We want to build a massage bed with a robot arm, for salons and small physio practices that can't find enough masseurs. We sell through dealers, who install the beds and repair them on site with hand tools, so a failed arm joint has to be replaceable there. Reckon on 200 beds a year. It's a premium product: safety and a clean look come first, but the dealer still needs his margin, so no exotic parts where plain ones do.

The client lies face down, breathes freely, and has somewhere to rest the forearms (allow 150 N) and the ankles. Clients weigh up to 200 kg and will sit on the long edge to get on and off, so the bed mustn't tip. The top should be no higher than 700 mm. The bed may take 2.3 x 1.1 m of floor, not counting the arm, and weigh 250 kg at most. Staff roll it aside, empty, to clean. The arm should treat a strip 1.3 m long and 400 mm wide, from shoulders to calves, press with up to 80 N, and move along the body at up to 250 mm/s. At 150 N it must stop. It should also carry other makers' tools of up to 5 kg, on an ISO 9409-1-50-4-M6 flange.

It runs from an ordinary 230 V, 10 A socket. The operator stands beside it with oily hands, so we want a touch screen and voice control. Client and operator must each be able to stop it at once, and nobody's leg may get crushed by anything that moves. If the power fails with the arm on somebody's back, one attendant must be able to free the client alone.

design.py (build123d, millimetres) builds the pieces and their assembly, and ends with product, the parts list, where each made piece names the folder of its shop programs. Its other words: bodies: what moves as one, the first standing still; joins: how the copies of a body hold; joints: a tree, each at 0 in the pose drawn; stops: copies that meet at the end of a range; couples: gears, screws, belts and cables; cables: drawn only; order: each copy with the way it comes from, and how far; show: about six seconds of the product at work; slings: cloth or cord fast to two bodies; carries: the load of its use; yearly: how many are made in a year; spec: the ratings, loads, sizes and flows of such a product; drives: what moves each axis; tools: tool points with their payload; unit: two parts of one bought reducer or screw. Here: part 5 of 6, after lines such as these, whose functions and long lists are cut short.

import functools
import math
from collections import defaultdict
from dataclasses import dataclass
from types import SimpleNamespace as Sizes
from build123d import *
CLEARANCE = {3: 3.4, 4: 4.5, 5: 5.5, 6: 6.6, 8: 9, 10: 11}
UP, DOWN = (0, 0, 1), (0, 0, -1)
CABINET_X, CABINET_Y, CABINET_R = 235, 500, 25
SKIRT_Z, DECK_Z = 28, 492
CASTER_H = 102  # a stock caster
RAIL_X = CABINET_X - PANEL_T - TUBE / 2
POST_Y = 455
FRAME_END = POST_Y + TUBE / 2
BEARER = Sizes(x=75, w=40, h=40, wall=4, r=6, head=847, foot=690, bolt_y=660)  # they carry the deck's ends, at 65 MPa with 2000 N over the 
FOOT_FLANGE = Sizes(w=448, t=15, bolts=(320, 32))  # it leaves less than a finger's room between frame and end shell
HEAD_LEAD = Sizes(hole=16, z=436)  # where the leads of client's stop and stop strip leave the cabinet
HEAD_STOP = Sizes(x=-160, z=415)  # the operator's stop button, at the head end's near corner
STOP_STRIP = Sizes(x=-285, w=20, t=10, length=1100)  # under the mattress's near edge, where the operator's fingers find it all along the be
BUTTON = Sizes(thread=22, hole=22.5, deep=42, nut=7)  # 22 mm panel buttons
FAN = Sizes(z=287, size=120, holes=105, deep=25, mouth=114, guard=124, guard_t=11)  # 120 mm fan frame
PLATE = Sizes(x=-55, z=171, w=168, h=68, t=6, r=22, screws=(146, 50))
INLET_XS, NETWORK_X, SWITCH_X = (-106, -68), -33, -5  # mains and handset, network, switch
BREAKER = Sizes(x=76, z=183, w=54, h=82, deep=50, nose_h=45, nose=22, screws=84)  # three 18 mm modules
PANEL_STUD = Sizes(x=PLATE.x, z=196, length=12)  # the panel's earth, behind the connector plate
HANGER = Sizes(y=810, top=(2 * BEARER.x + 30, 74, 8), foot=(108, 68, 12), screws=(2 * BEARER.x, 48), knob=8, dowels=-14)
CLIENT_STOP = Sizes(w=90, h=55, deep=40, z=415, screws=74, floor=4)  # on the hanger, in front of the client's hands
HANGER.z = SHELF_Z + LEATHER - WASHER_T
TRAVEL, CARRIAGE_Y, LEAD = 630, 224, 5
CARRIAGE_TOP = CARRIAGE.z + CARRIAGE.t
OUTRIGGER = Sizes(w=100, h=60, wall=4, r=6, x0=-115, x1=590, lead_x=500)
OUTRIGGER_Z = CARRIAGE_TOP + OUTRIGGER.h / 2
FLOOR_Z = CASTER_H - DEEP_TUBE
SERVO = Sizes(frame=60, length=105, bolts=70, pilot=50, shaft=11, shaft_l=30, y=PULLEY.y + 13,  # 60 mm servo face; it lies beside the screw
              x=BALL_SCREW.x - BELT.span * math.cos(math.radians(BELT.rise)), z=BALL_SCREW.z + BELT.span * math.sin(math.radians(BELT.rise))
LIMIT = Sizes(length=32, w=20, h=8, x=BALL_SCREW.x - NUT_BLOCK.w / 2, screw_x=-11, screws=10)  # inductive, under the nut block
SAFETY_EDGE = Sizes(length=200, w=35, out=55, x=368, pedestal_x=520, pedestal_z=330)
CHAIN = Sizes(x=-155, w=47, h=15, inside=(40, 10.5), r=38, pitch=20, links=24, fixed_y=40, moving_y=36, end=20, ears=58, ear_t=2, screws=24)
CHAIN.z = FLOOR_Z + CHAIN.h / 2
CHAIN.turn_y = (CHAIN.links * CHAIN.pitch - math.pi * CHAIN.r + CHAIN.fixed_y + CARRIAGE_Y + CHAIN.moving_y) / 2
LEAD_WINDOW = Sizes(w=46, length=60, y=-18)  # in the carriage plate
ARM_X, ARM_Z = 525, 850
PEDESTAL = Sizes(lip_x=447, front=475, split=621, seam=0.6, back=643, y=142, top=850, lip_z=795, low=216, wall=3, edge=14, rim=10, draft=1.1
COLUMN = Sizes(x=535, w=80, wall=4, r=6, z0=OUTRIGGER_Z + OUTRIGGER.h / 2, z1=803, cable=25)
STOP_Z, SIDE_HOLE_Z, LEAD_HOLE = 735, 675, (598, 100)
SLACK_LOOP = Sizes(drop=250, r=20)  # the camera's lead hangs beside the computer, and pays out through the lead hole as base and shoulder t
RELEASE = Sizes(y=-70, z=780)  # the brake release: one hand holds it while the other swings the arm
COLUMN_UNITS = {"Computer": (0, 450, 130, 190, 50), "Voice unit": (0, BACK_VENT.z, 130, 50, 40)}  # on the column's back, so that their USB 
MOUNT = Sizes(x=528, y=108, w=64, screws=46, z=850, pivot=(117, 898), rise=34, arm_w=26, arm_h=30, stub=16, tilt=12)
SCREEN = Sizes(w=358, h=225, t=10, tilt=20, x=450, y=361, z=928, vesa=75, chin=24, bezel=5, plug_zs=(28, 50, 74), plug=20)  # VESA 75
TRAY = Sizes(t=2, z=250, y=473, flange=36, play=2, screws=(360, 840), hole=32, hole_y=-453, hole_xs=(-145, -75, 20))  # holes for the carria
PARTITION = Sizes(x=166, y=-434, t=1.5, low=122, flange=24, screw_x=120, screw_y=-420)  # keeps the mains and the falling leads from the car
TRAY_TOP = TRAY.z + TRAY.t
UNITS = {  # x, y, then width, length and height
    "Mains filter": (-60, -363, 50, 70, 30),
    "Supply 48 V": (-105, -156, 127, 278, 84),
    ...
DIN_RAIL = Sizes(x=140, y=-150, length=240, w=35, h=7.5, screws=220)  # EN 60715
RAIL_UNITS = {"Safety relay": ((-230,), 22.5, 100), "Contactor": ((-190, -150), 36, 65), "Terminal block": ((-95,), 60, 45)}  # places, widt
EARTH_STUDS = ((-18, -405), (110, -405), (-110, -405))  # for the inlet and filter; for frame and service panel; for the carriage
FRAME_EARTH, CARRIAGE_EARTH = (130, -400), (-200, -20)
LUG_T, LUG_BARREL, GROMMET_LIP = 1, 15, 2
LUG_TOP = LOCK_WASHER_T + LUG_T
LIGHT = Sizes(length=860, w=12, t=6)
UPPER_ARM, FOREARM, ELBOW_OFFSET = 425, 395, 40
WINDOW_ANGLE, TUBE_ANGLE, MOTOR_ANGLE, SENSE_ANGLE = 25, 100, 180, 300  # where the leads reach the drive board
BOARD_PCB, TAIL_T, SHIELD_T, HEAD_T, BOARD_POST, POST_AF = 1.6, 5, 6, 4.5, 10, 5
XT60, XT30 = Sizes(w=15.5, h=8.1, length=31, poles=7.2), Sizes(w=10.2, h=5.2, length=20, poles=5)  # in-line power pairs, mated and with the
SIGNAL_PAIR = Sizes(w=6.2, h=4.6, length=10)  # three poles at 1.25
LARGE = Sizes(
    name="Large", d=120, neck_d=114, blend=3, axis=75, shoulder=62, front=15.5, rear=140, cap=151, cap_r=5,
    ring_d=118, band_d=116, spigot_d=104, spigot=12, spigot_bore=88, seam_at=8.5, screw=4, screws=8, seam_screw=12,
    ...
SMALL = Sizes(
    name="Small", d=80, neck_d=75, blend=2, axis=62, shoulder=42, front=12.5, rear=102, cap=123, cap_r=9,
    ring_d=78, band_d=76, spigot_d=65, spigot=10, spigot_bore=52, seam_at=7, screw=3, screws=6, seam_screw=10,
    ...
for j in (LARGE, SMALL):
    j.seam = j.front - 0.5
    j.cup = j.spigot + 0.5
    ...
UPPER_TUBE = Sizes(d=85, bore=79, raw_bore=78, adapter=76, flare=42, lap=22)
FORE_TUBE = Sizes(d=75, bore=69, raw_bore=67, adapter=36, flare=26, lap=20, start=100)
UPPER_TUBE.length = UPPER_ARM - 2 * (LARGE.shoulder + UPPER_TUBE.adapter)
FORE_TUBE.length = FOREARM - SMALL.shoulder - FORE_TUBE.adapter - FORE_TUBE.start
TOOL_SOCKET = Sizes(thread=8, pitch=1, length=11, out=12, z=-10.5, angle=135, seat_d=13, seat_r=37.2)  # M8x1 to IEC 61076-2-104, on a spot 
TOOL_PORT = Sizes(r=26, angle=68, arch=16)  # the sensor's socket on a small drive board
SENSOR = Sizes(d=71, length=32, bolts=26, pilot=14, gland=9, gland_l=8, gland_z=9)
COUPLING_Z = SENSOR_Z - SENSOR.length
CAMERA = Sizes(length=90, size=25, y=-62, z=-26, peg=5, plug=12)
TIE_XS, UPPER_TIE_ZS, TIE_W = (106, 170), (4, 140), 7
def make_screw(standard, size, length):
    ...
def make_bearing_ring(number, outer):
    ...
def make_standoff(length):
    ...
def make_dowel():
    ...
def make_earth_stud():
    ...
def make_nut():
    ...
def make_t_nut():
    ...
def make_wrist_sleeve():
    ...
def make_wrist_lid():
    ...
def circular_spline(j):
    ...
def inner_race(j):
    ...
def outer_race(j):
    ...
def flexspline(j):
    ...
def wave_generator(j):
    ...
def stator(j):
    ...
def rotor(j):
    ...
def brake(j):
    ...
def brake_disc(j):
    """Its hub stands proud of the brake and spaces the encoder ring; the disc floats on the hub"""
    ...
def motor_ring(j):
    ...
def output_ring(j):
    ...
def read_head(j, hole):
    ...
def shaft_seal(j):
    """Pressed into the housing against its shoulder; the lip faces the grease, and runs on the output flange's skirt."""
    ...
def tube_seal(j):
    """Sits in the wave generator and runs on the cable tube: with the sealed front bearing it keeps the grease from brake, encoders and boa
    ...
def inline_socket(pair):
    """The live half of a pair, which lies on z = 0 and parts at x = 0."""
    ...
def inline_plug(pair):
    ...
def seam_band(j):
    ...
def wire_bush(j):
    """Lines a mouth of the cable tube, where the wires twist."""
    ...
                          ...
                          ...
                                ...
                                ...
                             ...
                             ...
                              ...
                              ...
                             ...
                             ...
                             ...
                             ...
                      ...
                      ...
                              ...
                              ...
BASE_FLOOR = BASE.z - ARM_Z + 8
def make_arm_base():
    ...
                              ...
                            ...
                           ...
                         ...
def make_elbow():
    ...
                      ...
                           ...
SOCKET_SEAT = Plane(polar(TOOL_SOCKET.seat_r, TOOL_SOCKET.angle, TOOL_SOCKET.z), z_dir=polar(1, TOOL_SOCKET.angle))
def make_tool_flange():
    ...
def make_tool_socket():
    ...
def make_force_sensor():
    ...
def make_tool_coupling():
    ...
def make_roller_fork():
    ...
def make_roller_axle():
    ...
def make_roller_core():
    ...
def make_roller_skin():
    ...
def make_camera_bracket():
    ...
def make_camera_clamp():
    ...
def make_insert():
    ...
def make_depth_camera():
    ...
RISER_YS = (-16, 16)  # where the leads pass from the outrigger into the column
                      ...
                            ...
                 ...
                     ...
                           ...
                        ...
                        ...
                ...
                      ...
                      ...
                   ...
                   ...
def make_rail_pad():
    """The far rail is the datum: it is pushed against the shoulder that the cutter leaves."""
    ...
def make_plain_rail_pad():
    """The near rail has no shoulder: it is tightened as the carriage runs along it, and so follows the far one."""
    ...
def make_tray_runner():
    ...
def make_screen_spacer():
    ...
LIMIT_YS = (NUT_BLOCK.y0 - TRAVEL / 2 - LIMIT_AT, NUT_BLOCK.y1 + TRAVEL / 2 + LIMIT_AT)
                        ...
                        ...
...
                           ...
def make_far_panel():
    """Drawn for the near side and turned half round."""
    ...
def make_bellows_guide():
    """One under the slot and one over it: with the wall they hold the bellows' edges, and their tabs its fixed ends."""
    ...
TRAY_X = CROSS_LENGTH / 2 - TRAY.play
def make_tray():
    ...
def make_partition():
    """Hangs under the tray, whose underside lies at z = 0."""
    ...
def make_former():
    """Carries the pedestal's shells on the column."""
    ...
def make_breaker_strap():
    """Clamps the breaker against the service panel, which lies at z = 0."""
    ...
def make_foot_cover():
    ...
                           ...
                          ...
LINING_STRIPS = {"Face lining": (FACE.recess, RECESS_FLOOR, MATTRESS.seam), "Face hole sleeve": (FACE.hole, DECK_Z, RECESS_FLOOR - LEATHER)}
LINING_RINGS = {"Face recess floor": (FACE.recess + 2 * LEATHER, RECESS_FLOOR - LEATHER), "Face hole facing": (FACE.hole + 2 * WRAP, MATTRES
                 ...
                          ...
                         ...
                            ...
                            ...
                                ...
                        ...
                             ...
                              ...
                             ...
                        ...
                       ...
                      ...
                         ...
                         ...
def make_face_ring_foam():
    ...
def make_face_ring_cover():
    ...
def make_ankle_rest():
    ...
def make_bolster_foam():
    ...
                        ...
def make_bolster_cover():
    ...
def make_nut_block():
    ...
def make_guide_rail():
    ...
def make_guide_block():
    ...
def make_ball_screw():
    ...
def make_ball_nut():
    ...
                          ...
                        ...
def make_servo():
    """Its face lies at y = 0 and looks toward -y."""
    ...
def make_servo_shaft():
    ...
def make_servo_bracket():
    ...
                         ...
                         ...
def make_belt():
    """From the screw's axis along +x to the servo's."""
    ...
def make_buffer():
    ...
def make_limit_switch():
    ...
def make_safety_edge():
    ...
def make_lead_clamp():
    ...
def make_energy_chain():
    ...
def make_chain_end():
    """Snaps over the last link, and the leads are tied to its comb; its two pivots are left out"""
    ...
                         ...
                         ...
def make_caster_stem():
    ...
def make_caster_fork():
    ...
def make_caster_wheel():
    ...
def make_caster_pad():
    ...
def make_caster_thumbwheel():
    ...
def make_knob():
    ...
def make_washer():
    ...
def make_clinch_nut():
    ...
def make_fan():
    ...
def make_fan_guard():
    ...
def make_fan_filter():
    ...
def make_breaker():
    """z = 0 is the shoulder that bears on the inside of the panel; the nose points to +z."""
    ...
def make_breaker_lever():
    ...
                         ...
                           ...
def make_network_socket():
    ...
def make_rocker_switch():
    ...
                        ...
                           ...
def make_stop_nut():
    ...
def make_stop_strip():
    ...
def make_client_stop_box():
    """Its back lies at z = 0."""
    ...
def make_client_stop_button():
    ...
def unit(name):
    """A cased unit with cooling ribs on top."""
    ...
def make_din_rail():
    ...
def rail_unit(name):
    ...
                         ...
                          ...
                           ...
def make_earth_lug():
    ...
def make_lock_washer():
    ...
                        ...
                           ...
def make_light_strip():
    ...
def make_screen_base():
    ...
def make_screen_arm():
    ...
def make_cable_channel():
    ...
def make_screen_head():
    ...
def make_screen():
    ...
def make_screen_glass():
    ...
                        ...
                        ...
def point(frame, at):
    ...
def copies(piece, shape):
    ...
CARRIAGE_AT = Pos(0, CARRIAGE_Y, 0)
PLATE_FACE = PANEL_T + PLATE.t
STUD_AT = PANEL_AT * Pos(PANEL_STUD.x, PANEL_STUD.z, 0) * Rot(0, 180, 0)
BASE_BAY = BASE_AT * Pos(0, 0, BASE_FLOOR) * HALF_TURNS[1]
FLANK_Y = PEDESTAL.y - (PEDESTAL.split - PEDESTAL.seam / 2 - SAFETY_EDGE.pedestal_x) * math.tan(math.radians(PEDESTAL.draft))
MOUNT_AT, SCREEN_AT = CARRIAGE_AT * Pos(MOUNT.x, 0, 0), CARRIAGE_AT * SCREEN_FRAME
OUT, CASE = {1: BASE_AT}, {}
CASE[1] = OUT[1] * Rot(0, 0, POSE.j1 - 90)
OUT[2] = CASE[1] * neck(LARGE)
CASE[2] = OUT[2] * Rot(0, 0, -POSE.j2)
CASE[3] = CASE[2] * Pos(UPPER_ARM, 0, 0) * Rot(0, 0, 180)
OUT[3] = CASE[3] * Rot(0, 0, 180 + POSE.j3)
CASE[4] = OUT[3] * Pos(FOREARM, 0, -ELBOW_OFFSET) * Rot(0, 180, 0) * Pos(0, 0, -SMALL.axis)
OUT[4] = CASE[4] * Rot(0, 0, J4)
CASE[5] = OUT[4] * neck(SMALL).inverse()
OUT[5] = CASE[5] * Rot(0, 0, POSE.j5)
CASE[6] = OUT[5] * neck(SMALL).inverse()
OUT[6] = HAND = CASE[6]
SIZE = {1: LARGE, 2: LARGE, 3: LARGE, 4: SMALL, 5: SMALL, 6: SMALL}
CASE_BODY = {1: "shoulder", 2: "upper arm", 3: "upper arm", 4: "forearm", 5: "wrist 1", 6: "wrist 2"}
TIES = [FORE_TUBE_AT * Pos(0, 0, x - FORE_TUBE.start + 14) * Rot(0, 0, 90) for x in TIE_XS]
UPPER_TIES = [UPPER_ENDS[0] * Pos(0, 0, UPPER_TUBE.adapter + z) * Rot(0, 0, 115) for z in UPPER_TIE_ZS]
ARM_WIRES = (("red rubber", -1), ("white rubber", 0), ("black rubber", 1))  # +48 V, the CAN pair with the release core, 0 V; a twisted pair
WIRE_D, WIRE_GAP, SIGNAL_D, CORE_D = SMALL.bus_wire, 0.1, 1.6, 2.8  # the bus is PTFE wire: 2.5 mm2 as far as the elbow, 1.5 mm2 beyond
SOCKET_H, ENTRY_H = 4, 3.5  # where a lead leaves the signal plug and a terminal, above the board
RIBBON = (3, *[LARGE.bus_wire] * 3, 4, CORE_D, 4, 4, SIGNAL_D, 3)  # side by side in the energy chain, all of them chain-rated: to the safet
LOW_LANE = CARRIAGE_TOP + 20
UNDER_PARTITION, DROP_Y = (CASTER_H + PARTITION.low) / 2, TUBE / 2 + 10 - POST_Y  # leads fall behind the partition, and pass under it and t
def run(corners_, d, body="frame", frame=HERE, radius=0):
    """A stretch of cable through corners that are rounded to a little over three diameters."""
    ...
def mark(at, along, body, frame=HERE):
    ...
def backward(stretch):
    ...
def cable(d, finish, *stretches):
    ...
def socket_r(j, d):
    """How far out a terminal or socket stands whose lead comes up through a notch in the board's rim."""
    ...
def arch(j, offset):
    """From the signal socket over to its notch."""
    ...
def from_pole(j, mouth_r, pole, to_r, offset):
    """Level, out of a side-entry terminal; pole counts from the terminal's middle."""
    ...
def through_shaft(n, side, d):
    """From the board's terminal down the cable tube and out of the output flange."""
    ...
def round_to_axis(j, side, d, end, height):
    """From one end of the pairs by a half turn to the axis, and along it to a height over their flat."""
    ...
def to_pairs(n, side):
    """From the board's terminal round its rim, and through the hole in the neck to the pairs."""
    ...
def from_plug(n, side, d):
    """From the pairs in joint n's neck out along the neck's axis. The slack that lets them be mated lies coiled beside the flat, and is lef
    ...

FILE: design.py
def terminal(name, u=0, v=0):
    """A terminal on top of a unit: u across it in mm, v toward one of its ends (-1 or 1)."""
    x, y, _, length, h = UNITS[name]
    return (x + u, y + v * (length / 2 - 10), TRAY_TOP + h)


def rail_terminal(name, k, side, shift=0):
    ys, _, h = RAIL_UNITS[name]
    return (DIN_RAIL.x + side * 33, ys[k] + shift, TRAY_TOP + DIN_RAIL.h + h - 16)


def over(a, b, z):
    return [a, (*a[:2], z), (*b[:2], z), b]


def in_hole(k, u, v, z):
    return (TRAY.hole_xs[k] + u, TRAY.hole_y + v, z)


def to_carriage(start, z, place, y, *onward):
    """From a terminal through the tray, along the floor, round the energy chain, and up through the carriage plate at y. place: the lead's place in RIBBON."""
    d, u = RIBBON[place], sum(RIBBON[:place]) + RIBBON[place] / 2 - sum(RIBBON) / 2
    x, c, high = CHAIN.x + u, CHAIN, CHAIN.z + 2 * CHAIN.r
    falling = [(x, TRAY.hole_y, PARTITION.low + 40), (x, TRAY.hole_y, UNDER_PARTITION), (x, DROP_Y, UNDER_PARTITION), (x, DROP_Y, c.z), (x, c.turn_y, c.z)]
    fixed = run(over(start, in_hole(0, 0.65 * u, 4 * (-1) ** place, TRAY.z - 25), z) + falling, d)
    loop = mark((x, c.turn_y + c.r, c.z + c.r), UP, "frame")
    return fixed + loop + run([(x, c.turn_y - CARRIAGE_Y, high), (x, y, high), (x, y, LOW_LANE), *onward], d, "carriage", CARRIAGE_AT)


def to_column(start, z, place, lane, riser):
    """On along the outrigger and up into the column."""
    x, y = ARM_X + lane, RISER_YS[riser] + lane
    return to_carriage(start, z, place, y + LEAD_WINDOW.y, (x, y, LOW_LANE), (x, y, COLUMN.z0 + 40))


# Arm: 48 V and bus from the cabinet to the pairs in the arm's base, and on by such pairs from joint to joint
UNDER_BASE = -25
for k, (finish, side) in enumerate(ARM_WIRES):
    thick, thin = LARGE.bus_wire, SMALL.bus_wire
    start, offset = rail_terminal("Terminal block", 0, -1, 12 * side) if side else terminal("Arm controller", 60, -1), side * (thick + WIRE_GAP)
    cable(thick, finish, to_column(start, 346 + 4 * k, 1 + k, offset, 0), backward(run(round_to_axis(LARGE, side, thick, 1, UNDER_BASE), thick, "carriage", BASE_BAY)))
    cable(thick, finish, run(round_to_axis(LARGE, side, thick, -1, -BASE_FLOOR), thick, "carriage", BASE_BAY), backward(through_shaft(1, side, thick)))
    cable(thick, finish, from_plug(1, side, thick), backward(through_shaft(2, side, thick)))
    cable(thick, finish, from_plug(2, side, thick), mark((UPPER_ARM / 2, 0, LARGE.axis + offset), (1, 0, 0), "upper arm", CASE[2]), backward(from_plug(3, side, thick)))
    offset = side * (thin + WIRE_GAP)
    cable(thin, finish, through_shaft(3, side, thin), run([(0, offset, 0), (0, offset, -ELBOW_OFFSET), (FORE_TUBE.start, offset, -ELBOW_OFFSET)], thin, "forearm", OUT[3], 35), backward(from_plug(4, side, thin)))
    for n in (4, 5):
        cable(thin, finish, through_shaft(n, side, thin), backward(from_plug(n + 1, side, thin)))
    for n, j in SIZE.items():
        cable(j.bus_wire, finish, to_pairs(n, side))
PORT_Z = SMALL.board + BOARD_PCB
cable(WIRE_D, "grey rubber", run(over((TOOL_PORT.r, 0, PORT_Z + SOCKET_H), (0, 0, SMALL.tail), PORT_Z + TOOL_PORT.arch), WIRE_D, CASE_BODY[6], CASE[6] * Rot(0, 0, TOOL_PORT.angle)),
      run([(0, 0, SMALL.web), (0, 0, TOOL_SOCKET.z), SOCKET_SEAT.origin - SOCKET_SEAT.z_dir * TOOL_SOCKET.length], WIRE_D, "hand", HAND))

# In each joint: motor, brake and both encoders
for n, j in SIZE.items():
    body, motor_at, sense_at, d = CASE_BODY[n], CASE[n] * Rot(0, 0, MOTOR_ANGLE), CASE[n] * Rot(0, 0, SENSE_ANGLE), j.motor_wire
    for pole in (-1, 0, 1):
        cable(d, "orange rubber", run(from_pole(j, socket_r(j, d) + j.mouth, pole, j.notch_r, pole * d) + [(j.notch_r, pole * d, j.board - 2)], d, body, motor_at),
              run([(j.wire_r, pole * d, j.shield_back + 1), (j.wire_r, pole * d, j.stator[1] + j.turns)], d, body, motor_at))
    cable(SIGNAL_D, "blue rubber", run(arch(j, 1.8) + [(j.notch_r, 1.8, j.board - 1)], SIGNAL_D, body, sense_at), mark((j.brake_d / 2 - 2, 1.8, j.brake_back), DOWN, body, sense_at))
    for offset, z in ((0, j.tail - HEAD_T / 2), (-1.8, j.tail + TAIL_T + HEAD_T / 2)):
        head = (Rot(0, 0, j.head_angle - SENSE_ANGLE) * Pos(j.head_r, 7, z)).position
        cable(SIGNAL_D, "yellow rubber", run(arch(j, offset) + [(j.notch_r, offset, z), head], SIGNAL_D, body, sense_at))

# The four safety edges lie in one loop from the safety relay and back; then the carriage's earth
EDGE_END, EDGE_Y, EDGE_FOOT = SAFETY_EDGE.x + SAFETY_EDGE.length / 2, OUTRIGGER.w / 2 + 25, SAFETY_EDGE.pedestal_z - SAFETY_EDGE.length / 2
for side, place, lane in ((-1, 0, -30), (1, len(RIBBON) - 1, 4)):
    x, z = OUTRIGGER.lead_x - 3, OUTRIGGER_Z - 3
    cable(RIBBON[place], "yellow rubber", to_carriage(rail_terminal("Safety relay", 0, -1, 5 + 1.5 * side), 392 + 2 * side, place, lane, (x - 27, lane, LOW_LANE), (x, lane, z), (x, side * EDGE_Y, z), (EDGE_END, side * EDGE_Y, z)))
    x, y = SAFETY_EDGE.pedestal_x + 5, side * (FLANK_Y + 30)
    cable(RIBBON[0], "yellow rubber", run([(EDGE_END, side * (EDGE_Y + 12), OUTRIGGER_Z), (x, side * (EDGE_Y + 12), OUTRIGGER_Z), (x, y, OUTRIGGER_Z), (x, y, EDGE_FOOT)], RIBBON[0], "carriage", CARRIAGE_AT))
cable(RIBBON[0], "yellow rubber", run([(SAFETY_EDGE.pedestal_x - 8, -FLANK_Y - 20, EDGE_FOOT), (OUTRIGGER.lead_x + 2, -FLANK_Y - 20, OUTRIGGER_Z + 3),
                                       (OUTRIGGER.lead_x + 2, FLANK_Y + 20, OUTRIGGER_Z + 3), (SAFETY_EDGE.pedestal_x - 8, FLANK_Y + 20, EDGE_FOOT)], RIBBON[0], "carriage", CARRIAGE_AT))
LUGS = [(x, y + LUG_BARREL, TRAY_TOP + LUG_TOP) for x, y in EARTH_STUDS]
CARRIAGE_LUG = (CARRIAGE_EARTH[0], CARRIAGE_EARTH[1] + LUG_BARREL)
cable(CORE_D, "green-yellow rubber", to_carriage(LUGS[2], 285, 5, CARRIAGE_LUG[1], (*CARRIAGE_LUG, LOW_LANE), (*CARRIAGE_LUG, CARRIAGE_TOP + LUG_TOP)))

# The client's stop, the operator's stop and the stop strip go straight to the safety relay
BOX_Y, UNDER_DECK = HANGER.y + OUTRIGGER.h / 2 + CLIENT_STOP.deep / 2, DECK_Z - 20
cable(4, "yellow rubber", run([*over(rail_terminal("Safety relay", 0, 1, 8), (2, CABINET_Y - 100), HEAD_LEAD.z)[:3], (2, CABINET_Y + 40, HEAD_LEAD.z),
                               (0, CABINET_Y + 100, UNDER_DECK), (0, BOX_Y, UNDER_DECK), (0, BOX_Y, CLIENT_STOP.z + CLIENT_STOP.h / 2)], 4))
cable(4, "yellow rubber", run([*over(rail_terminal("Safety relay", 0, 1, -8), (HEAD_STOP.x, CABINET_Y - 100), HEAD_STOP.z)[:3], (HEAD_STOP.x, CABINET_Y - BUTTON.deep, HEAD_STOP.z)], 4))
STRIP_Y, STRIP_Z = STOP_STRIP.length / 2, DECK_Z - STOP_STRIP.t / 2
cable(3, "yellow rubber", run([*over(rail_terminal("Safety relay", 0, 1, 3), (-2, CABINET_Y - 100), HEAD_LEAD.z)[:3], (-2, STRIP_Y + 25, HEAD_LEAD.z), (-BEARER.x - BEARER.w, STRIP_Y + 25, HEAD_LEAD.z + 10),
                               (-BEARER.x - 2 * BEARER.w, STRIP_Y + 25, STRIP_Z), (STOP_STRIP.x, STRIP_Y + 25, STRIP_Z), (STOP_STRIP.x, STRIP_Y, STRIP_Z)], 3))

# The force sensor's lead loops from the flange's socket to the sensor's gland
cable(6, "black rubber", run([(TOOL_SOCKET.seat_r + TOOL_SOCKET.out, 0, TOOL_SOCKET.z), (70, 0, TOOL_SOCKET.z), (70, 0, COUPLING_Z + SENSOR.gland_z), (SENSOR.d / 2 + SENSOR.gland_l, 0, COUPLING_Z + SENSOR.gland_z)],
                             6, "hand", HAND * Rot(0, 0, TOOL_SOCKET.angle)))

# In the pedestal: the leads run up and down beside the column, past the formers' edge
LANE, BESIDE = 2.8, LEAD_HOLE[1]
BUTTON_X, BEHIND_COLUMN = PEDESTAL.back - BUTTON.deep, COLUMN.x + COLUMN.w / 2 + 12


def out_of_column(lane, d, height, *onward, below=True):
    """From below or above through the column's side hole, and beside the column to a height."""
    x, y, z = ARM_X + lane, RISER_YS[1] + lane, SIDE_HOLE_Z + lane
    return run([(x, y, z + (-80 if below else 60)), (x, y, z), (x, BESIDE + lane, z), (x, BESIDE + lane, height), *onward], d, "carriage", CARRIAGE_AT)


def port(name, up, lane=0):
    """A socket in the side of a unit on the column, and the corner at which its lead turns."""
    y, z, w, _, h = COLUMN_UNITS[name]
    x = COLUMN.x + COLUMN.w / 2 + h / 2 + lane
    return [(x, y + w / 2, z + up), (x, BESIDE + lane, z + up)]


def over_lead_hole(lane):
    return (LEAD_HOLE[0] + lane, LEAD_HOLE[1] + 0.8 * lane, PEDESTAL.top + 22)


def up_to_lead_hole(lane, d, up, *onward):
    return run([*port("Computer", up, lane), over_lead_hole(lane), *onward], d, "carriage", CARRIAGE_AT)


def slack_loop(socket):
    """Out of a socket, down, and round to where the lead rises again."""
    (x, y, z), r, drop = socket, SLACK_LOOP.r, SLACK_LOOP.drop
    return [socket, (x, y + r, z), (x, y + r, z - drop), (x, y + 3 * r, z - drop)]


cable(4, "black rubber", to_column(rail_terminal("Safety relay", 0, -1), 385, 4, -2 * LANE, 1),
      out_of_column(-2 * LANE, 4, STOP_Z, (BEHIND_COLUMN, BESIDE - 2 * LANE, STOP_Z), (BEHIND_COLUMN, 0, STOP_Z), (BUTTON_X, 0, STOP_Z)))

for finish, start, z, place, lane, up in (("grey rubber", terminal("Supply 24 V", 0, 1), 362, 6, -LANE, -40), ("blue rubber", terminal("Arm controller", -70, -1), 368, 7, 0, -70)):
    socket, corner = port("Computer", up, lane)
    cable(4, finish, to_column(start, z, place, lane, 1), out_of_column(lane, 4, corner[2], corner, socket))
cable(4, "black rubber", run([*port("Computer", 0, 5 * LANE), *port("Voice unit", 0, 5 * LANE)[::-1]], 4, "carriage", CARRIAGE_AT))

# The brake release has a core of its own: from the release unit to its button, and on to the signal pair in the arm's base
TO_BUTTON = [[(BEHIND_COLUMN, BESIDE + lane, z), (BEHIND_COLUMN, RELEASE.y, z), (BUTTON_X, RELEASE.y, z)] for lane, z in ((LANE, RELEASE.z - 4), (2 * LANE, RELEASE.z + 4))]
cable(SIGNAL_D, "#7a3fb0 rubber", to_column(terminal("Release unit", 25, -1), 374, 8, LANE, 1), out_of_column(LANE, SIGNAL_D, RELEASE.z - 4, *TO_BUTTON[0]))
cable(SIGNAL_D, "#7a3fb0 rubber", backward(out_of_column(2 * LANE, SIGNAL_D, RELEASE.z + 4, *TO_BUTTON[1], below=False)),
      backward(run(round_to_axis(LARGE, 0, SIGNAL_D, 1, UNDER_BASE), SIGNAL_D, "carriage", BASE_BAY * Pos(-2, 0, 0))))

# USB: three leads of 1 m to the screen, and one of 2.5 m to the camera
for k, z in enumerate(SCREEN.plug_zs):
    cable(3.5, "black rubber", up_to_lead_hole((k - 1) * LANE, 3.5, 60 - 16 * k, (MOUNT.x + 20, 76, PEDESTAL.top + 22 + 2 * k)),
          mark((MOUNT.x - 30, 100, PEDESTAL.top + 40 + 8 * k), (-0.4, 0.7, 0.6), "carriage", CARRIAGE_AT), mark((SCREEN.t / 2, -SCREEN.w / 2 - SCREEN.plug, z), (0, 1, 0), "screen", SCREEN_AT))
cable(4, "white rubber", run([*slack_loop(port("Computer", 80, 2.5 * LANE)[0]), over_lead_hole(2 * LANE)], 4, "carriage", CARRIAGE_AT, SLACK_LOOP.r),
      mark((20, -82, 0), (0.7, 0, 0.7), "shoulder", OUT[2]),
      mark((80, -62, LARGE.axis - 25), (1, 0, 0), "upper arm", CASE[2]), *[mark((UPPER_TUBE.d / 2 + 6, 0, TIE_W / 2), UP, "upper arm", at) for at in UPPER_TIES],
      mark((UPPER_ARM - 20, -72, 20), (0.9, 0, -0.45), "upper arm", CASE[2]),
      mark((-52, -45, -28), (0.65, -0.65, -0.4), "forearm", OUT[3]), mark((30, -62, -40), (1, 0.1, 0), "forearm", OUT[3]),
      *[mark((FORE_TUBE.d / 2 + 6, 0, TIE_W / 2), UP, "forearm", at) for at in TIES],
      # from the last tie it hangs free, in a loop of some 600 mm behind and over the wrist
      mark((110, -15, 12), (-1, 0.3, -0.3), "forearm", CASE[4]),
      mark((70, -75, -15), (0.1, 0.3, -1), "wrist 1", CASE[5]), mark((76, 5, -48), (0, 1, 0), "wrist 1", CASE[5]), mark((10, 56, 10), (-1, 0, 0.4), "wrist 1", CASE[5]),
      mark((-66, -5, 42), (0, -1, 0), "wrist 1", CASE[5]),
      mark((CAMERA.length / 2 + CAMERA.plug, CAMERA.y, CAMERA.z), (-1, 0, 0), "hand", HAND))

# Mains, behind the service panel; it passes the tray by a grommet of its own
INNER_Y, MAINS_Y, BREAKER_Y = -CABINET_Y - PLATE_FACE, 23 - CABINET_Y, 36 - CABINET_Y
for finish, shift, pole in (("brown rubber", -2, -18), ("blue rubber", 2, 0)):
    x, y = INLET_XS[0] + 2 * shift, MAINS_Y + shift
    cable(CORE_D, finish, run([(x, INNER_Y + 16, PLATE.z - 2), *over((x, y, PLATE.z - 2), (BREAKER.x + pole, y, BREAKER.z - BREAKER.h / 2), PARTITION.low)], CORE_D))
BREAKER_TOP, UNDER_TRAY = BREAKER.z + BREAKER.h / 2, TRAY.z - 14
cable(CORE_D, "brown rubber", run(over((BREAKER.x - 18, BREAKER_Y - 6, BREAKER_TOP), (SWITCH_X, BREAKER_Y - 6, PLATE.z + 3.5), UNDER_TRAY) + [(SWITCH_X, INNER_Y + 17.1, PLATE.z + 3.5)], CORE_D))
cable(CORE_D, "brown rubber", run([(SWITCH_X, INNER_Y + 17.1, PLATE.z - 3.5), (SWITCH_X, BREAKER_Y + 10, PLATE.z - 3.5), *over(in_hole(2, -3, 3, PLATE.z - 3.5), terminal("Mains filter", -12, -1), 305)], CORE_D))
cable(CORE_D, "blue rubber", run([(BREAKER.x, BREAKER_Y + 5, BREAKER_TOP), (BREAKER.x, BREAKER_Y + 5, UNDER_TRAY), *over(in_hole(2, 3, -4, UNDER_TRAY), terminal("Mains filter", 12, -1), 310)], CORE_D))
cable(CORE_D, "green-yellow rubber", run([(INLET_XS[0], INNER_Y + 16, PLATE.z + 4), (INLET_XS[0], MAINS_Y, PLATE.z + 4), (INLET_XS[0], MAINS_Y, PLATE.z + 40), *over(in_hole(2, -6, -4, PLATE.z + 40), LUGS[0], 298)], CORE_D))
cable(CORE_D, "green-yellow rubber", run(over(tuple(Vector(LUGS[0]) + (0, 3, 0)), terminal("Mains filter", 0, -1), 294), CORE_D))
PANEL_LUG = point(STUD_AT, (0, LUG_BARREL, LUG_TOP))
cable(CORE_D, "green-yellow rubber", run([*over(LUGS[1], in_hole(2, 8, 1, UNDER_TRAY - 14), 287), (PANEL_STUD.x, MAINS_Y, PANEL_LUG[2]), PANEL_LUG], CORE_D))
FRAME_LUG = (FRAME_EARTH[0], FRAME_EARTH[1] + LUG_BARREL)
EARTH_DROP = in_hole(2, 3, 8, UNDER_PARTITION)  # the frame's earth lead keeps behind the belt drive
cable(CORE_D, "green-yellow rubber", run(over(tuple(Vector(LUGS[1]) + (0, 3, 0)), EARTH_DROP, 292)
                                         + [(FRAME_LUG[0], *EARTH_DROP[1:]), (*FRAME_LUG, UNDER_PARTITION), (*FRAME_LUG, FLOOR_Z + LUG_TOP)], CORE_D))

# On the tray: diameter, colour, from, to and height of each lead
for d, finish, start, end, z in (
    (6, "grey rubber", terminal("Mains filter", -10, 1), terminal("Supply 48 V", -20, -1), 380),
    (6, "grey rubber", terminal("Mains filter", 10, 1), terminal("Supply 24 V", -30, -1), 326),
    (4.6, "red rubber", terminal("Supply 48 V", 30, -1), rail_terminal("Contactor", 0, -1, -8), 354),
    (4.6, "red rubber", rail_terminal("Contactor", 0, 1, -8), rail_terminal("Contactor", 1, 1, -8), 330),
    (4.6, "red rubber", rail_terminal("Contactor", 1, -1, 8), rail_terminal("Terminal block", 0, -1, -24), 326),
    (4.6, "black rubber", terminal("Supply 48 V", 45, 1), rail_terminal("Terminal block", 0, -1, 24), 354),
    (5, "grey rubber", rail_terminal("Terminal block", 0, 1), terminal("Slide driver", 20, -1), 330),
    (5, "grey rubber", rail_terminal("Terminal block", 0, 1, 20), terminal("Arm controller", 80, -1), 340),
    (3, "grey rubber", rail_terminal("Safety relay", 0, 1), terminal("Arm controller", -50, -1), 380),
    (4, "grey rubber", terminal("Supply 24 V", 35, 1), rail_terminal("Safety relay", 0, -1, -6), 375),
    (3, "grey rubber", rail_terminal("Safety relay", 0, 1, -5), rail_terminal("Contactor", 0, 1, 8), 362),
    (3, "grey rubber", rail_terminal("Safety relay", 0, 1, 5), rail_terminal("Contactor", 1, 1, 8), 368),
    (4, "grey rubber", terminal("Supply 24 V", -30, 1), terminal("Arm controller", -20, -1), 356),
    (3, "yellow rubber", rail_terminal("Safety relay", 0, -1, 9), terminal("Slide driver", 8, -1), 378),
    (4, "grey rubber", terminal("Supply 24 V", -15, 1), terminal("Release unit", -25, -1), 334),
    (3, "black rubber", terminal("Release unit", 0, -1), terminal("Supply 48 V", 30, 1), 366),
    (3, "white rubber", terminal("Arm controller", 35, -1), terminal("Slide driver", -20, 1), 315),
    (3, "black rubber", terminal("Supply 24 V", 10, -1), (0, FAN.deep / 2 - CABINET_Y, FAN.z + FAN.size / 2), 365),
):
    cable(d, finish, run(over(start, end, z), d))

# Down through the tray: the servo with its brake, its encoder, the limit switches, and the network and handset sockets
for d, finish, u, v, lane, y, z in ((6, "orange rubber", -8, 2, 22, 40, 345), (4, "green rubber", -3, 8, 32, 90, 352)):
    x, side = SERVO.x - SERVO.frame / 2, (SERVO.y + y, SERVO.z + 10)
    cable(d, finish, run(over(terminal("Slide driver", 4 * u, -1), in_hole(1, u, v, UNDER_PARTITION), z) + [(x - lane, DROP_Y + 20, UNDER_PARTITION), (x - lane, *side), (x, *side)], d))
for k, y in enumerate(LIMIT_YS):
    lane, z = LIMIT.x - LIMIT.length / 2 - 12 - 4 * k, FLOOR_Z + LIMIT.h / 2
    cable(3, "black rubber", run(over(terminal("Slide driver", 28 + 4 * k, -1), in_hole(1, 3 + 4 * k, 8 - 3 * k, UNDER_PARTITION), 322 + 4 * k)
                                 + [(lane, DROP_Y + 4 * k, UNDER_PARTITION), (lane, DROP_Y + 4 * k, z), (lane, y, z), (LIMIT.x - LIMIT.length / 2, y, z)], 3))
cable(5, "blue rubber", run(over(terminal("Arm controller", 15, -1), in_hole(1, 7, -3, PLATE.z), 394) + [(NETWORK_X, INNER_Y + 42, PLATE.z), (NETWORK_X, INNER_Y + 24, PLATE.z)], 5))
cable(4, "grey rubber", run(over(terminal("Arm controller", 0, -1), in_hole(1, 0, -7, PLATE.z), 400) + [(INLET_XS[1], INNER_Y + 26, PLATE.z), (INLET_XS[1], INNER_Y + 16, PLATE.z)], 4))

# The light strips are fed past the head end of the tray, and down the cabinet's corners
for side in (-1, 1):
    for finish, pole in (("red rubber", -1), ("black rubber", 1)):
        x, z, corner = side * RAIL_X + 2 * pole, FLOOR_Z - LIGHT.t / 2 - 1, (side * (FOOT_FLANGE.w / 2 + 3.5), FRAME_END + 5 + 1.2 * pole)
        past_tray = over(terminal("Supply 24 V", 17 + 6 * side + 2 * pole, 1), (side * (TRAY_X - 6), FRAME_END + 9 + 2 * pole, CASTER_H + 25), 408 + 2 * side + pole)
        cable(1.8, finish, run([*past_tray, (*corner, CASTER_H + 12), (*corner, z), (x, POST_Y, z), (x, LIGHT.length / 2, z)], 1.8))


if __name__ == "__main__":
    assembly = Compound(children=[
        *copies("Base rail", make_base_rail()),  # Base rail
        *copies("Base cross tube", make_base_cross_tube()),  # Base cross tube
        *copies("Drive plate", make_drive_plate()),  # Drive plate
        *copies("Rail pad", make_rail_pad()),  # Rail pad
        *copies("Plain rail pad", make_plain_rail_pad()),  # Plain rail pad
        *copies("Support pad", make_support_pad()),  # Support pad
        *copies("Tray runner", make_tray_runner()),  # Tray runner
        *copies("Post", make_post()),  # Post
        *copies("Post foot", make_post_foot()),  # Post foot
        *copies("Top rail", make_top_rail()),  # Top rail
        *copies("Top cross tube", make_top_cross_tube()),  # Top cross tube
        *copies("Head bearer", make_head_bearer()),  # Head bearer
        *copies("Foot bearer", make_foot_bearer()),  # Foot bearer
        *copies("Bearer plug", make_bearer_plug()),  # Bearer plug
        *copies("Guide block", make_guide_block()),  # Guide block
        *copies("Guide rail", make_guide_rail()),  # Guide rail
        *copies("Cap screw M4x16", make_screw("ISO4762", 4, 16)),  # Cap screw M4x16
        *copies("Buffer", make_buffer()),  # Buffer
        *copies("Ball screw", make_ball_screw()),  # Ball screw
        *copies("Ball nut", make_ball_nut()),  # Ball nut
        *copies("Servo", make_servo()),  # Servo
        *copies("Servo shaft", make_servo_shaft()),  # Servo shaft
        *copies("Screw pulley", make_screw_pulley()),  # Screw pulley
        *copies("Servo pulley", make_servo_pulley()),  # Servo pulley
        *copies("Toothed belt", make_belt()),  # Toothed belt
        *copies("Drive support", make_drive_support()),  # Drive support
        *copies("Nut block", make_nut_block()),  # Nut block
        *copies("Cap screw M5x20", make_screw("ISO4762", 5, 20)),  # Cap screw M5x20
        *copies("End support", make_end_support()),  # End support
        *copies("Set screw M4x8", make_screw("ISO4026", 4, 8)),  # Set screw M4x8
        *copies("Cap screw M6x40", make_screw("ISO4762", 6, 40)),  # Cap screw M6x40
        *copies("Servo bracket", make_servo_bracket()),  # Servo bracket
        *copies("Cap screw M4x12", make_screw("ISO4762", 4, 12)),  # Cap screw M4x12
        *copies("Cap screw M5x10", make_screw("ISO4762", 5, 10)),  # Cap screw M5x10
        *copies("Limit switch", make_limit_switch()),  # Limit switch
        *copies("Cap screw M3x12", make_screw("ISO4762", 3, 12)),  # Cap screw M3x12
        *copies("Lock washer", make_lock_washer()),  # Lock washer
        *copies("Earth lug", make_earth_lug()),  # Earth lug
        *copies("Cap screw M4x6", make_screw("ISO4762", 4, 6)),  # Cap screw M4x6
        *copies("Nut shim", make_nut_shim()),  # Nut shim
        *copies("Carriage plate", make_carriage_plate()),  # Carriage plate
        *copies("Outrigger", make_outrigger()),  # Outrigger
        *copies("Column", make_column()),  # Column
        *copies("Former", make_former()),  # Former
        *copies("Arm plate", make_arm_plate()),  # Arm plate
        *copies("Column grommet", make_column_grommet()),  # Column grommet
        *copies("Outrigger plug", make_outrigger_plug()),  # Outrigger plug
        *copies("Cap screw M4x14", make_screw("ISO4762", 4, 14)),  # Cap screw M4x14
        *copies("Safety edge", make_safety_edge()),  # Safety edge
        *copies("Tray", make_tray()),  # Tray
        *copies("Tray grommet", make_tray_grommet()),  # Tray grommet
        *copies("Clinch nut", make_clinch_nut()),  # Clinch nut
        *copies("Partition", make_partition()),  # Partition
        *copies("Mounting rail", make_din_rail()),  # Mounting rail
        *copies("Safety relay", rail_unit("Safety relay")),  # Safety relay
        *copies("Contactor", rail_unit("Contactor")),  # Contactor
        *copies("Terminal block", rail_unit("Terminal block")),  # Terminal block
        *copies("Mains filter", unit("Mains filter")),  # Mains filter
        *copies("Supply 48 V", unit("Supply 48 V")),  # Supply 48 V
        *copies("Supply 24 V", unit("Supply 24 V")),  # Supply 24 V
        *copies("Slide driver", unit("Slide driver")),  # Slide driver
        *copies("Release unit", unit("Release unit")),  # Release unit
        *copies("Arm controller", unit("Arm controller")),  # Arm controller
        *copies("Computer", unit("Computer")),  # Computer
        *copies("Voice unit", unit("Voice unit")),  # Voice unit
        *copies("Foot end shell", make_foot_end_shell()),  # Foot end shell
        *copies("Head end shell", make_head_end_shell()),  # Head end shell
        *copies("Shell grommet", make_shell_grommet()),  # Shell grommet
        *copies("Foot flange", make_foot_flange()),  # Foot flange
        *copies("Leg", make_leg()),  # Leg
        *copies("Foot beam", make_foot_beam()),  # Foot beam
        *copies("Foot plate", make_foot_plate()),  # Foot plate
        *copies("Lip tab", make_lip_tab()),  # Lip tab
        *copies("Skirt tab", make_skirt_tab()),  # Skirt tab
        *copies("Caster stem", make_caster_stem()),  # Caster stem
        *copies("Caster fork", make_caster_fork()),  # Caster fork
        *copies("Caster wheel", make_caster_wheel()),  # Caster wheel
        *copies("Caster pad", make_caster_pad()),  # Caster pad
        *copies("Caster thumbwheel", make_caster_thumbwheel()),  # Caster thumbwheel
        *copies("Cap screw M8x16", make_screw("ISO4762", 8, 16)),  # Cap screw M8x16
        *copies("Foot cover", make_foot_cover()),  # Foot cover
        *copies("Button screw M4x8", make_screw("ISO7380", 4, 8)),  # Button screw M4x8
        *copies("Countersunk screw M4x8", make_screw("ISO10642", 4, 8)),  # Countersunk screw M4x8
        *copies("Light strip", make_light_strip()),  # Light strip
        *copies("Energy chain", make_energy_chain()),  # Energy chain
        *copies("Energy chain end", make_chain_end()),  # Energy chain end
        *copies("Lead clamp", make_lead_clamp()),  # Lead clamp
        *copies("Cap screw M4x20", make_screw("ISO4762", 4, 20)),  # Cap screw M4x20
        *copies("Service panel", make_service_panel()),  # Service panel
        *copies("Connector plate", make_connector_plate()),  # Connector plate
        *copies("Network socket", make_network_socket()),  # Network socket
        *copies("Power switch", make_rocker_switch()),  # Power switch
        *copies("Earth stud", make_earth_stud()),  # Earth stud
        *copies("Breaker strap", make_breaker_strap()),  # Breaker strap
        *copies("Nut M4", make_nut()),  # Nut M4
        *copies("Fan guard", make_fan_guard()),  # Fan guard
        *copies("Fan filter", make_fan_filter()),  # Fan filter
        *copies("Fan", make_fan()),  # Fan
        *copies("Cap screw M4x35", make_screw("ISO4762", 4, 35)),  # Cap screw M4x35
        *copies("Breaker", make_breaker()),  # Breaker
        *copies("Breaker lever", make_breaker_lever()),  # Breaker lever
        *copies("Button screw M4x6", make_screw("ISO7380", 4, 6)),  # Button screw M4x6
        *copies("Button screw M4x10", make_screw("ISO7380", 4, 10)),  # Button screw M4x10
        *copies("Mains socket", make_mains_socket()),  # Mains socket
        *copies("Handset socket", make_handset_socket()),  # Handset socket
        *copies("Button screw M4x12", make_screw("ISO7380", 4, 12)),  # Button screw M4x12
        *copies("Deck", make_deck()),  # Deck
        *copies("Mattress foam", make_mattress_foam()),  # Mattress foam
        *copies("Mattress top", make_mattress_top()),  # Mattress top
        *copies("Mattress border", make_mattress_border()),  # Mattress border
        *copies("Far mattress border", make_far_mattress_border()),  # Far mattress border
        *copies("Mattress facing", make_mattress_facing()),  # Mattress facing
        *copies("Face lining", make_face_lining()),  # Face lining
        *copies("Face recess floor", make_face_recess_floor()),  # Face recess floor
        *copies("Face hole sleeve", make_face_hole_sleeve()),  # Face hole sleeve
        *copies("Face hole facing", make_face_hole_facing()),  # Face hole facing
        *copies("T-nut", make_t_nut()),  # T-nut
        *copies("Cap screw M6x20", make_screw("ISO4762", 6, 20)),  # Cap screw M6x20
        *copies("Hanger", make_hanger()),  # Hanger
        *copies("Hanger top", make_hanger_top()),  # Hanger top
        *copies("Hanger foot", make_hanger_foot()),  # Hanger foot
        *copies("Dowel", make_dowel()),  # Dowel
        *copies("Cap screw M6x65", make_screw("ISO4762", 6, 65)),  # Cap screw M6x65
        *copies("Client stop box", make_client_stop_box()),  # Client stop box
        *copies("Client stop button", make_client_stop_button()),  # Client stop button
        *copies("Cap screw M4x8", make_screw("ISO4762", 4, 8)),  # Cap screw M4x8
        *copies("Shelf board", make_shelf_board()),  # Shelf board
        *copies("Shelf foam", make_shelf_foam()),  # Shelf foam
        *copies("Shelf top", make_shelf_top()),  # Shelf top
        *copies("Shelf border", make_shelf_border()),  # Shelf border
        *copies("Shelf facing", make_shelf_facing()),  # Shelf facing
        *copies("Washer", make_washer()),  # Washer
        *copies("Shelf tongue", make_shelf_tongue()),  # Shelf tongue
        *copies("Cap screw M6x35", make_screw("ISO4762", 6, 35)),  # Cap screw M6x35
        *copies("Star knob", make_knob()),  # Star knob
        *copies("Long side panel", make_long_side_panel()),  # Long side panel
        *copies("Short side panel", make_short_side_panel()),  # Short side panel
        *copies("Far skirt panel", make_far_skirt_panel()),  # Far skirt panel
        *copies("Far panel", make_far_panel()),  # Far panel
        *copies("Bellows guide", make_bellows_guide()),  # Bellows guide
        *copies("Foot bellows", make_foot_bellows()),  # Foot bellows
        *copies("Head bellows", make_head_bellows()),  # Head bellows
        *copies("Arm base", make_arm_base()),  # Arm base
        *copies("Large power socket", inline_socket(XT60)),  # Large power socket
        *copies("Large power plug", inline_plug(XT60)),  # Large power plug
        *copies("Small power socket", inline_socket(XT30)),  # Small power socket
        *copies("Small power plug", inline_plug(XT30)),  # Small power plug
        *copies("Bus socket", inline_socket(SIGNAL_PAIR)),  # Bus socket
        *copies("Bus plug", inline_plug(SIGNAL_PAIR)),  # Bus plug
        *copies("Cap screw M8x25", make_screw("ISO4762", 8, 25)),  # Cap screw M8x25
        *copies("Pedestal front", make_pedestal_front()),  # Pedestal front
        *copies("Pedestal back", make_pedestal_back()),  # Pedestal back
        *copies("Stop button", make_stop_button()),  # Stop button
        *copies("Stop button nut", make_stop_nut()),  # Stop button nut
        *copies("Release button", make_release_button()),  # Release button
        *copies("Stop strip", make_stop_strip()),  # Stop strip
        *copies("Screen spacer", make_screen_spacer()),  # Screen spacer
        *copies("Screen arm", make_screen_arm()),  # Screen arm
        *copies("Screen head", make_screen_head()),  # Screen head
        *copies("Screen base", make_screen_base()),  # Screen base
        *copies("Cable channel", make_cable_channel()),  # Cable channel
        *copies("Cap screw M6x50", make_screw("ISO4762", 6, 50)),  # Cap screw M6x50
        *copies("Screen", make_screen()),  # Screen
        *copies("Screen glass", make_screen_glass()),  # Screen glass
        *copies("Screen plug", make_screen_plug()),  # Screen plug
        *copies("Upper arm adapter", make_upper_arm_adapter()),  # Upper arm adapter
        *copies("Elbow", make_elbow()),  # Elbow
        *copies("Forearm adapter", make_forearm_adapter()),  # Forearm adapter
        *copies("Large housing", make_large_housing()),  # Large housing
        *copies("Large stator", stator(LARGE)),  # Large stator
        *copies("Large end shield", make_large_end_shield()),  # Large end shield
        *copies("Large tail plate", make_large_tail_plate()),  # Large tail plate
        *copies("Large flexspline", flexspline(LARGE)),  # Large flexspline
        *copies("Large circular spline", circular_spline(LARGE)),  # Large circular spline
        *copies("Large output flange", make_large_output_flange()),  # Large output flange
        *copies("Large cable tube", make_large_cable_tube()),  # Large cable tube
        *copies("Large output encoder ring", output_ring(LARGE)),  # Large output encoder ring
        *copies("Large rotor shaft", make_large_rotor_shaft()),  # Large rotor shaft
        *copies("Large rotor", rotor(LARGE)),  # Large rotor
        *copies("Large wave generator", wave_generator(LARGE)),  # Large wave generator
        *copies("Large tube seal", tube_seal(LARGE)),  # Large tube seal
        *copies("Large brake disc", brake_disc(LARGE)),  # Large brake disc
        *copies("Large motor encoder ring", motor_ring(LARGE)),  # Large motor encoder ring
        *copies("Bearing 6805 inner ring", make_bearing_ring("6805", False)),  # Bearing 6805 inner ring
        *copies("Bearing 6805 outer ring", make_bearing_ring("6805", True)),  # Bearing 6805 outer ring
        *copies("Bearing 6803 inner ring", make_bearing_ring("6803", False)),  # Bearing 6803 inner ring
        *copies("Bearing 6803 outer ring", make_bearing_ring("6803", True)),  # Bearing 6803 outer ring
        *copies("Large wire bush", wire_bush(LARGE)),  # Large wire bush
        *copies("Large output bearing outer ring", outer_race(LARGE)),  # Large output bearing outer ring
        *copies("Large output bearing inner ring", inner_race(LARGE)),  # Large output bearing inner ring
        *copies("Cap screw M4x30", make_screw("ISO4762", 4, 30)),  # Cap screw M4x30
        *copies("Large seal", shaft_seal(LARGE)),  # Large seal
        *copies("Large brake", brake(LARGE)),  # Large brake
        *copies("Cap screw M3x20", make_screw("ISO4762", 3, 20)),  # Cap screw M3x20
        *copies("Standoff 20", make_standoff(20)),  # Standoff 20
        *copies("Large motor encoder head", read_head(LARGE, 3)),  # Large motor encoder head
        *copies("Large output encoder head", read_head(LARGE, CLEARANCE[3])),  # Large output encoder head
        *copies("Cap screw M3x14", make_screw("ISO4762", 3, 14)),  # Cap screw M3x14
        *copies("Standoff 10", make_standoff(10)),  # Standoff 10
        *copies("Large drive board", make_large_drive_board()),  # Large drive board
        *copies("Standoff 18", make_standoff(18)),  # Standoff 18
        *copies("Large cap", make_large_cap()),  # Large cap
        *copies("Countersunk screw M3x8", make_screw("ISO10642", 3, 8)),  # Countersunk screw M3x8
        *copies("Large seam band", seam_band(LARGE)),  # Large seam band
        *copies("Countersunk screw M4x12", make_screw("ISO10642", 4, 12)),  # Countersunk screw M4x12
        *copies("Upper arm tube", make_upper_arm_tube()),  # Upper arm tube
        *copies("Forearm tube", make_forearm_tube()),  # Forearm tube
        *copies("Small housing", make_small_housing()),  # Small housing
        *copies("Small stator", stator(SMALL)),  # Small stator
        *copies("Small end shield", make_small_end_shield()),  # Small end shield
        *copies("Small tail plate", make_small_tail_plate()),  # Small tail plate
        *copies("Small flexspline", flexspline(SMALL)),  # Small flexspline
        *copies("Small circular spline", circular_spline(SMALL)),  # Small circular spline
        *copies("Small output flange", make_small_output_flange()),  # Small output flange
        *copies("Small cable tube", make_small_cable_tube()),  # Small cable tube
        *copies("Small output encoder ring", output_ring(SMALL)),  # Small output encoder ring
        *copies("Small rotor shaft", make_small_rotor_shaft()),  # Small rotor shaft
        *copies("Small rotor", rotor(SMALL)),  # Small rotor
        *copies("Small wave generator", wave_generator(SMALL)),  # Small wave generator
        *copies("Small tube seal", tube_seal(SMALL)),  # Small tube seal
        *copies("Small brake disc", brake_disc(SMALL)),  # Small brake disc
        *copies("Small motor encoder ring", motor_ring(SMALL)),  # Small motor encoder ring
        *copies("Bearing 6800 inner ring", make_bearing_ring("6800", False)),  # Bearing 6800 inner ring
        *copies("Bearing 6800 outer ring", make_bearing_ring("6800", True)),  # Bearing 6800 outer ring
        *copies("Small wire bush", wire_bush(SMALL)),  # Small wire bush
        *copies("Small output bearing outer ring", outer_race(SMALL)),  # Small output bearing outer ring
        *copies("Small output bearing inner ring", inner_race(SMALL)),  # Small output bearing inner ring
        *copies("Small seal", shaft_seal(SMALL)),  # Small seal
        *copies("Cap screw M3x10", make_screw("ISO4762", 3, 10)),  # Cap screw M3x10
        *copies("Small brake", brake(SMALL)),  # Small brake
        *copies("Cap screw M3x16", make_screw("ISO4762", 3, 16)),  # Cap screw M3x16
        *copies("Small motor encoder head", read_head(SMALL, 3)),  # Small motor encoder head
        *copies("Small output encoder head", read_head(SMALL, CLEARANCE[3])),  # Small output encoder head
        *copies("Small drive board", make_small_drive_board()),  # Small drive board
        *copies("Standoff 15", make_standoff(15)),  # Standoff 15
        *copies("Small cap", make_small_cap()),  # Small cap
        *copies("Small seam band", seam_band(SMALL)),  # Small seam band
        *copies("Countersunk screw M3x10", make_screw("ISO10642", 3, 10)),  # Countersunk screw M3x10
        *copies("Standoff 25", make_standoff(25)),  # Standoff 25
        *copies("Wrist sleeve", make_wrist_sleeve()),  # Wrist sleeve
        *copies("Wrist lid", make_wrist_lid()),  # Wrist lid
        *copies("Countersunk screw M3x12", make_screw("ISO10642", 3, 12)),  # Countersunk screw M3x12
        *copies("Cable tie", make_cable_tie()),  # Cable tie
        *copies("Long cable tie", make_long_cable_tie()),  # Long cable tie
        *copies("Tool flange", make_tool_flange()),  # Tool flange
        *copies("Tool socket", make_tool_socket()),  # Tool socket
        *copies("Camera bracket", make_camera_bracket()),  # Camera bracket
        *copies("Insert", make_insert()),  # Insert
        *copies("Depth camera", make_depth_camera()),  # Depth camera
        *copies("Camera plug", make_camera_plug()),  # Camera plug
        *copies("Camera clamp", make_camera_clamp()),  # Camera clamp
        *copies("Force sensor", make_force_sensor()),  # Force sensor
        *copies("Cap screw M6x16", make_screw("ISO4762", 6, 16)),  # Cap screw M6x16
        *copies("Tool coupling", make_tool_coupling()),  # Tool coupling
        *copies("Roller fork", make_roller_fork()),  # Roller fork
        *copies("Set screw M4x16", make_screw("ISO4026", 4, 16)),  # Set screw M4x16
        *copies("Roller axle", make_roller_axle()),  # Roller axle
        *copies("Roller core", make_roller_core()),  # Roller core
        *copies("Roller skin", make_roller_skin()),  # Roller skin
        *copies("Bearing 626 inner ring", make_bearing_ring("626", False)),  # Bearing 626 inner ring
        *copies("Bearing 626 outer ring", make_bearing_ring("626", True)),  # Bearing 626 outer ring
        *copies("Face ring foam", make_face_ring_foam()),  # Face ring foam
        *copies("Face ring cover", make_face_ring_cover()),  # Face ring cover
        *copies("Bolster foam", make_bolster_foam()),  # Bolster foam
        *copies("Bolster cover", make_bolster_cover()),  # Bolster cover
        *copies("Bolster base", make_bolster_base()),  # Bolster base
        *copies("Bolster end", make_bolster_end()),  # Bolster end
        *copies("Ankle rest", make_ankle_rest()),  # Ankle rest
    ])


def made(material, finish, **more):
    return {"material": material, "finish": finish, **more}


def bought(name, finish, grams, material="steel", **more):
    return {"bought": name, "finish": finish, "grams": grams, "material": material, **more}


STEEL, SHEET, ALUMINIUM, WHITE, HIDE = "mild steel S235", "steel DC01", "aluminium 6061-T6", "#f4f4f6 paint", "#cfc5bd leather"
SCREW_SET, ENERGY_CHAIN = "ball screw SFU1605 x 810 with nut and fixed support BK12", f"energy chain 40 x 10.5 inside, R{CHAIN.r}, {CHAIN.links} links that snap open, with end brackets"
SERVO_MOTOR = "servo motor 48 V 200 W, 0.64 N m, 3000 rpm, with absolute encoder and 1.3 N m spring-applied brake"
PIECES = {
    **{name: made(STEEL, WHITE) for name in ("Base rail", "Base cross tube", "Post", "Post foot", "Top rail", "Top cross tube", "Head bearer", "Foot bearer", "Drive plate", "Rail pad", "Plain rail pad", "Support pad", "Tray runner",
                                             "Foot flange", "Leg", "Foot beam", "Foot plate", "Lip tab", "Skirt tab", "Servo bracket", "Carriage plate", "Outrigger", "Column", "Former", "Arm plate")},
    **{name: made(STEEL, "black paint") for name in ("Hanger", "Hanger top", "Hanger foot", "Shelf tongue")},
    **{name: made(SHEET, WHITE) for name in ("Foot end shell", "Head end shell", "Long side panel", "Short side panel", "Far panel", "Far skirt panel", "Bellows guide", "Service panel")},
    **{name: made("galvanised steel DX51D", "zinc steel") for name in ("Tray", "Partition", "Breaker strap", "Nut shim")},
    "Connector plate": made("ABS V0", "#f4f4f6 plastic"),
    **{name: made("ABS", "#f4f4f6 plastic") for name in ("Foot cover", "Pedestal front", "Pedestal back")},
    **{name: made("plywood", "plywood") for name in ("Deck", "Shelf board")},
    **{name: made("foam", "#e8e0b8 plastic") for name in ("Mattress foam", "Shelf foam", "Face ring foam", "Bolster foam")},
    **{name: made("leather", HIDE) for name in ("Mattress top", "Mattress border", "Far mattress border", "Mattress facing", *LINING_STRIPS, *LINING_RINGS, "Shelf top", "Shelf border", "Shelf facing",
                                                "Face ring cover", "Bolster cover", "Ankle rest", "Bolster end", "Bolster base")},  # PU leather
    **{name: made(ALUMINIUM, "aluminium") for name in ("Nut block", "Screen spacer", "Arm base", "Wrist sleeve", "Tool coupling")},
    **{name: made(ALUMINIUM, WHITE) for name in ("Upper arm adapter", "Upper arm tube", "Forearm adapter", "Forearm tube", "Wrist lid", "Tool flange")},
    **{name: made("PA12", "#f4f4f6 plastic") for name in ("Roller fork", "Camera bracket", "Camera clamp")},
    "Elbow": made("aluminium A356", WHITE),
    "Roller axle": made("stainless steel 303", "stainless steel"),
    "Roller core": made("PA6", "#f4f4f6 plastic"),
    "Roller skin": made("silicone", "#f09ab8 plastic"),
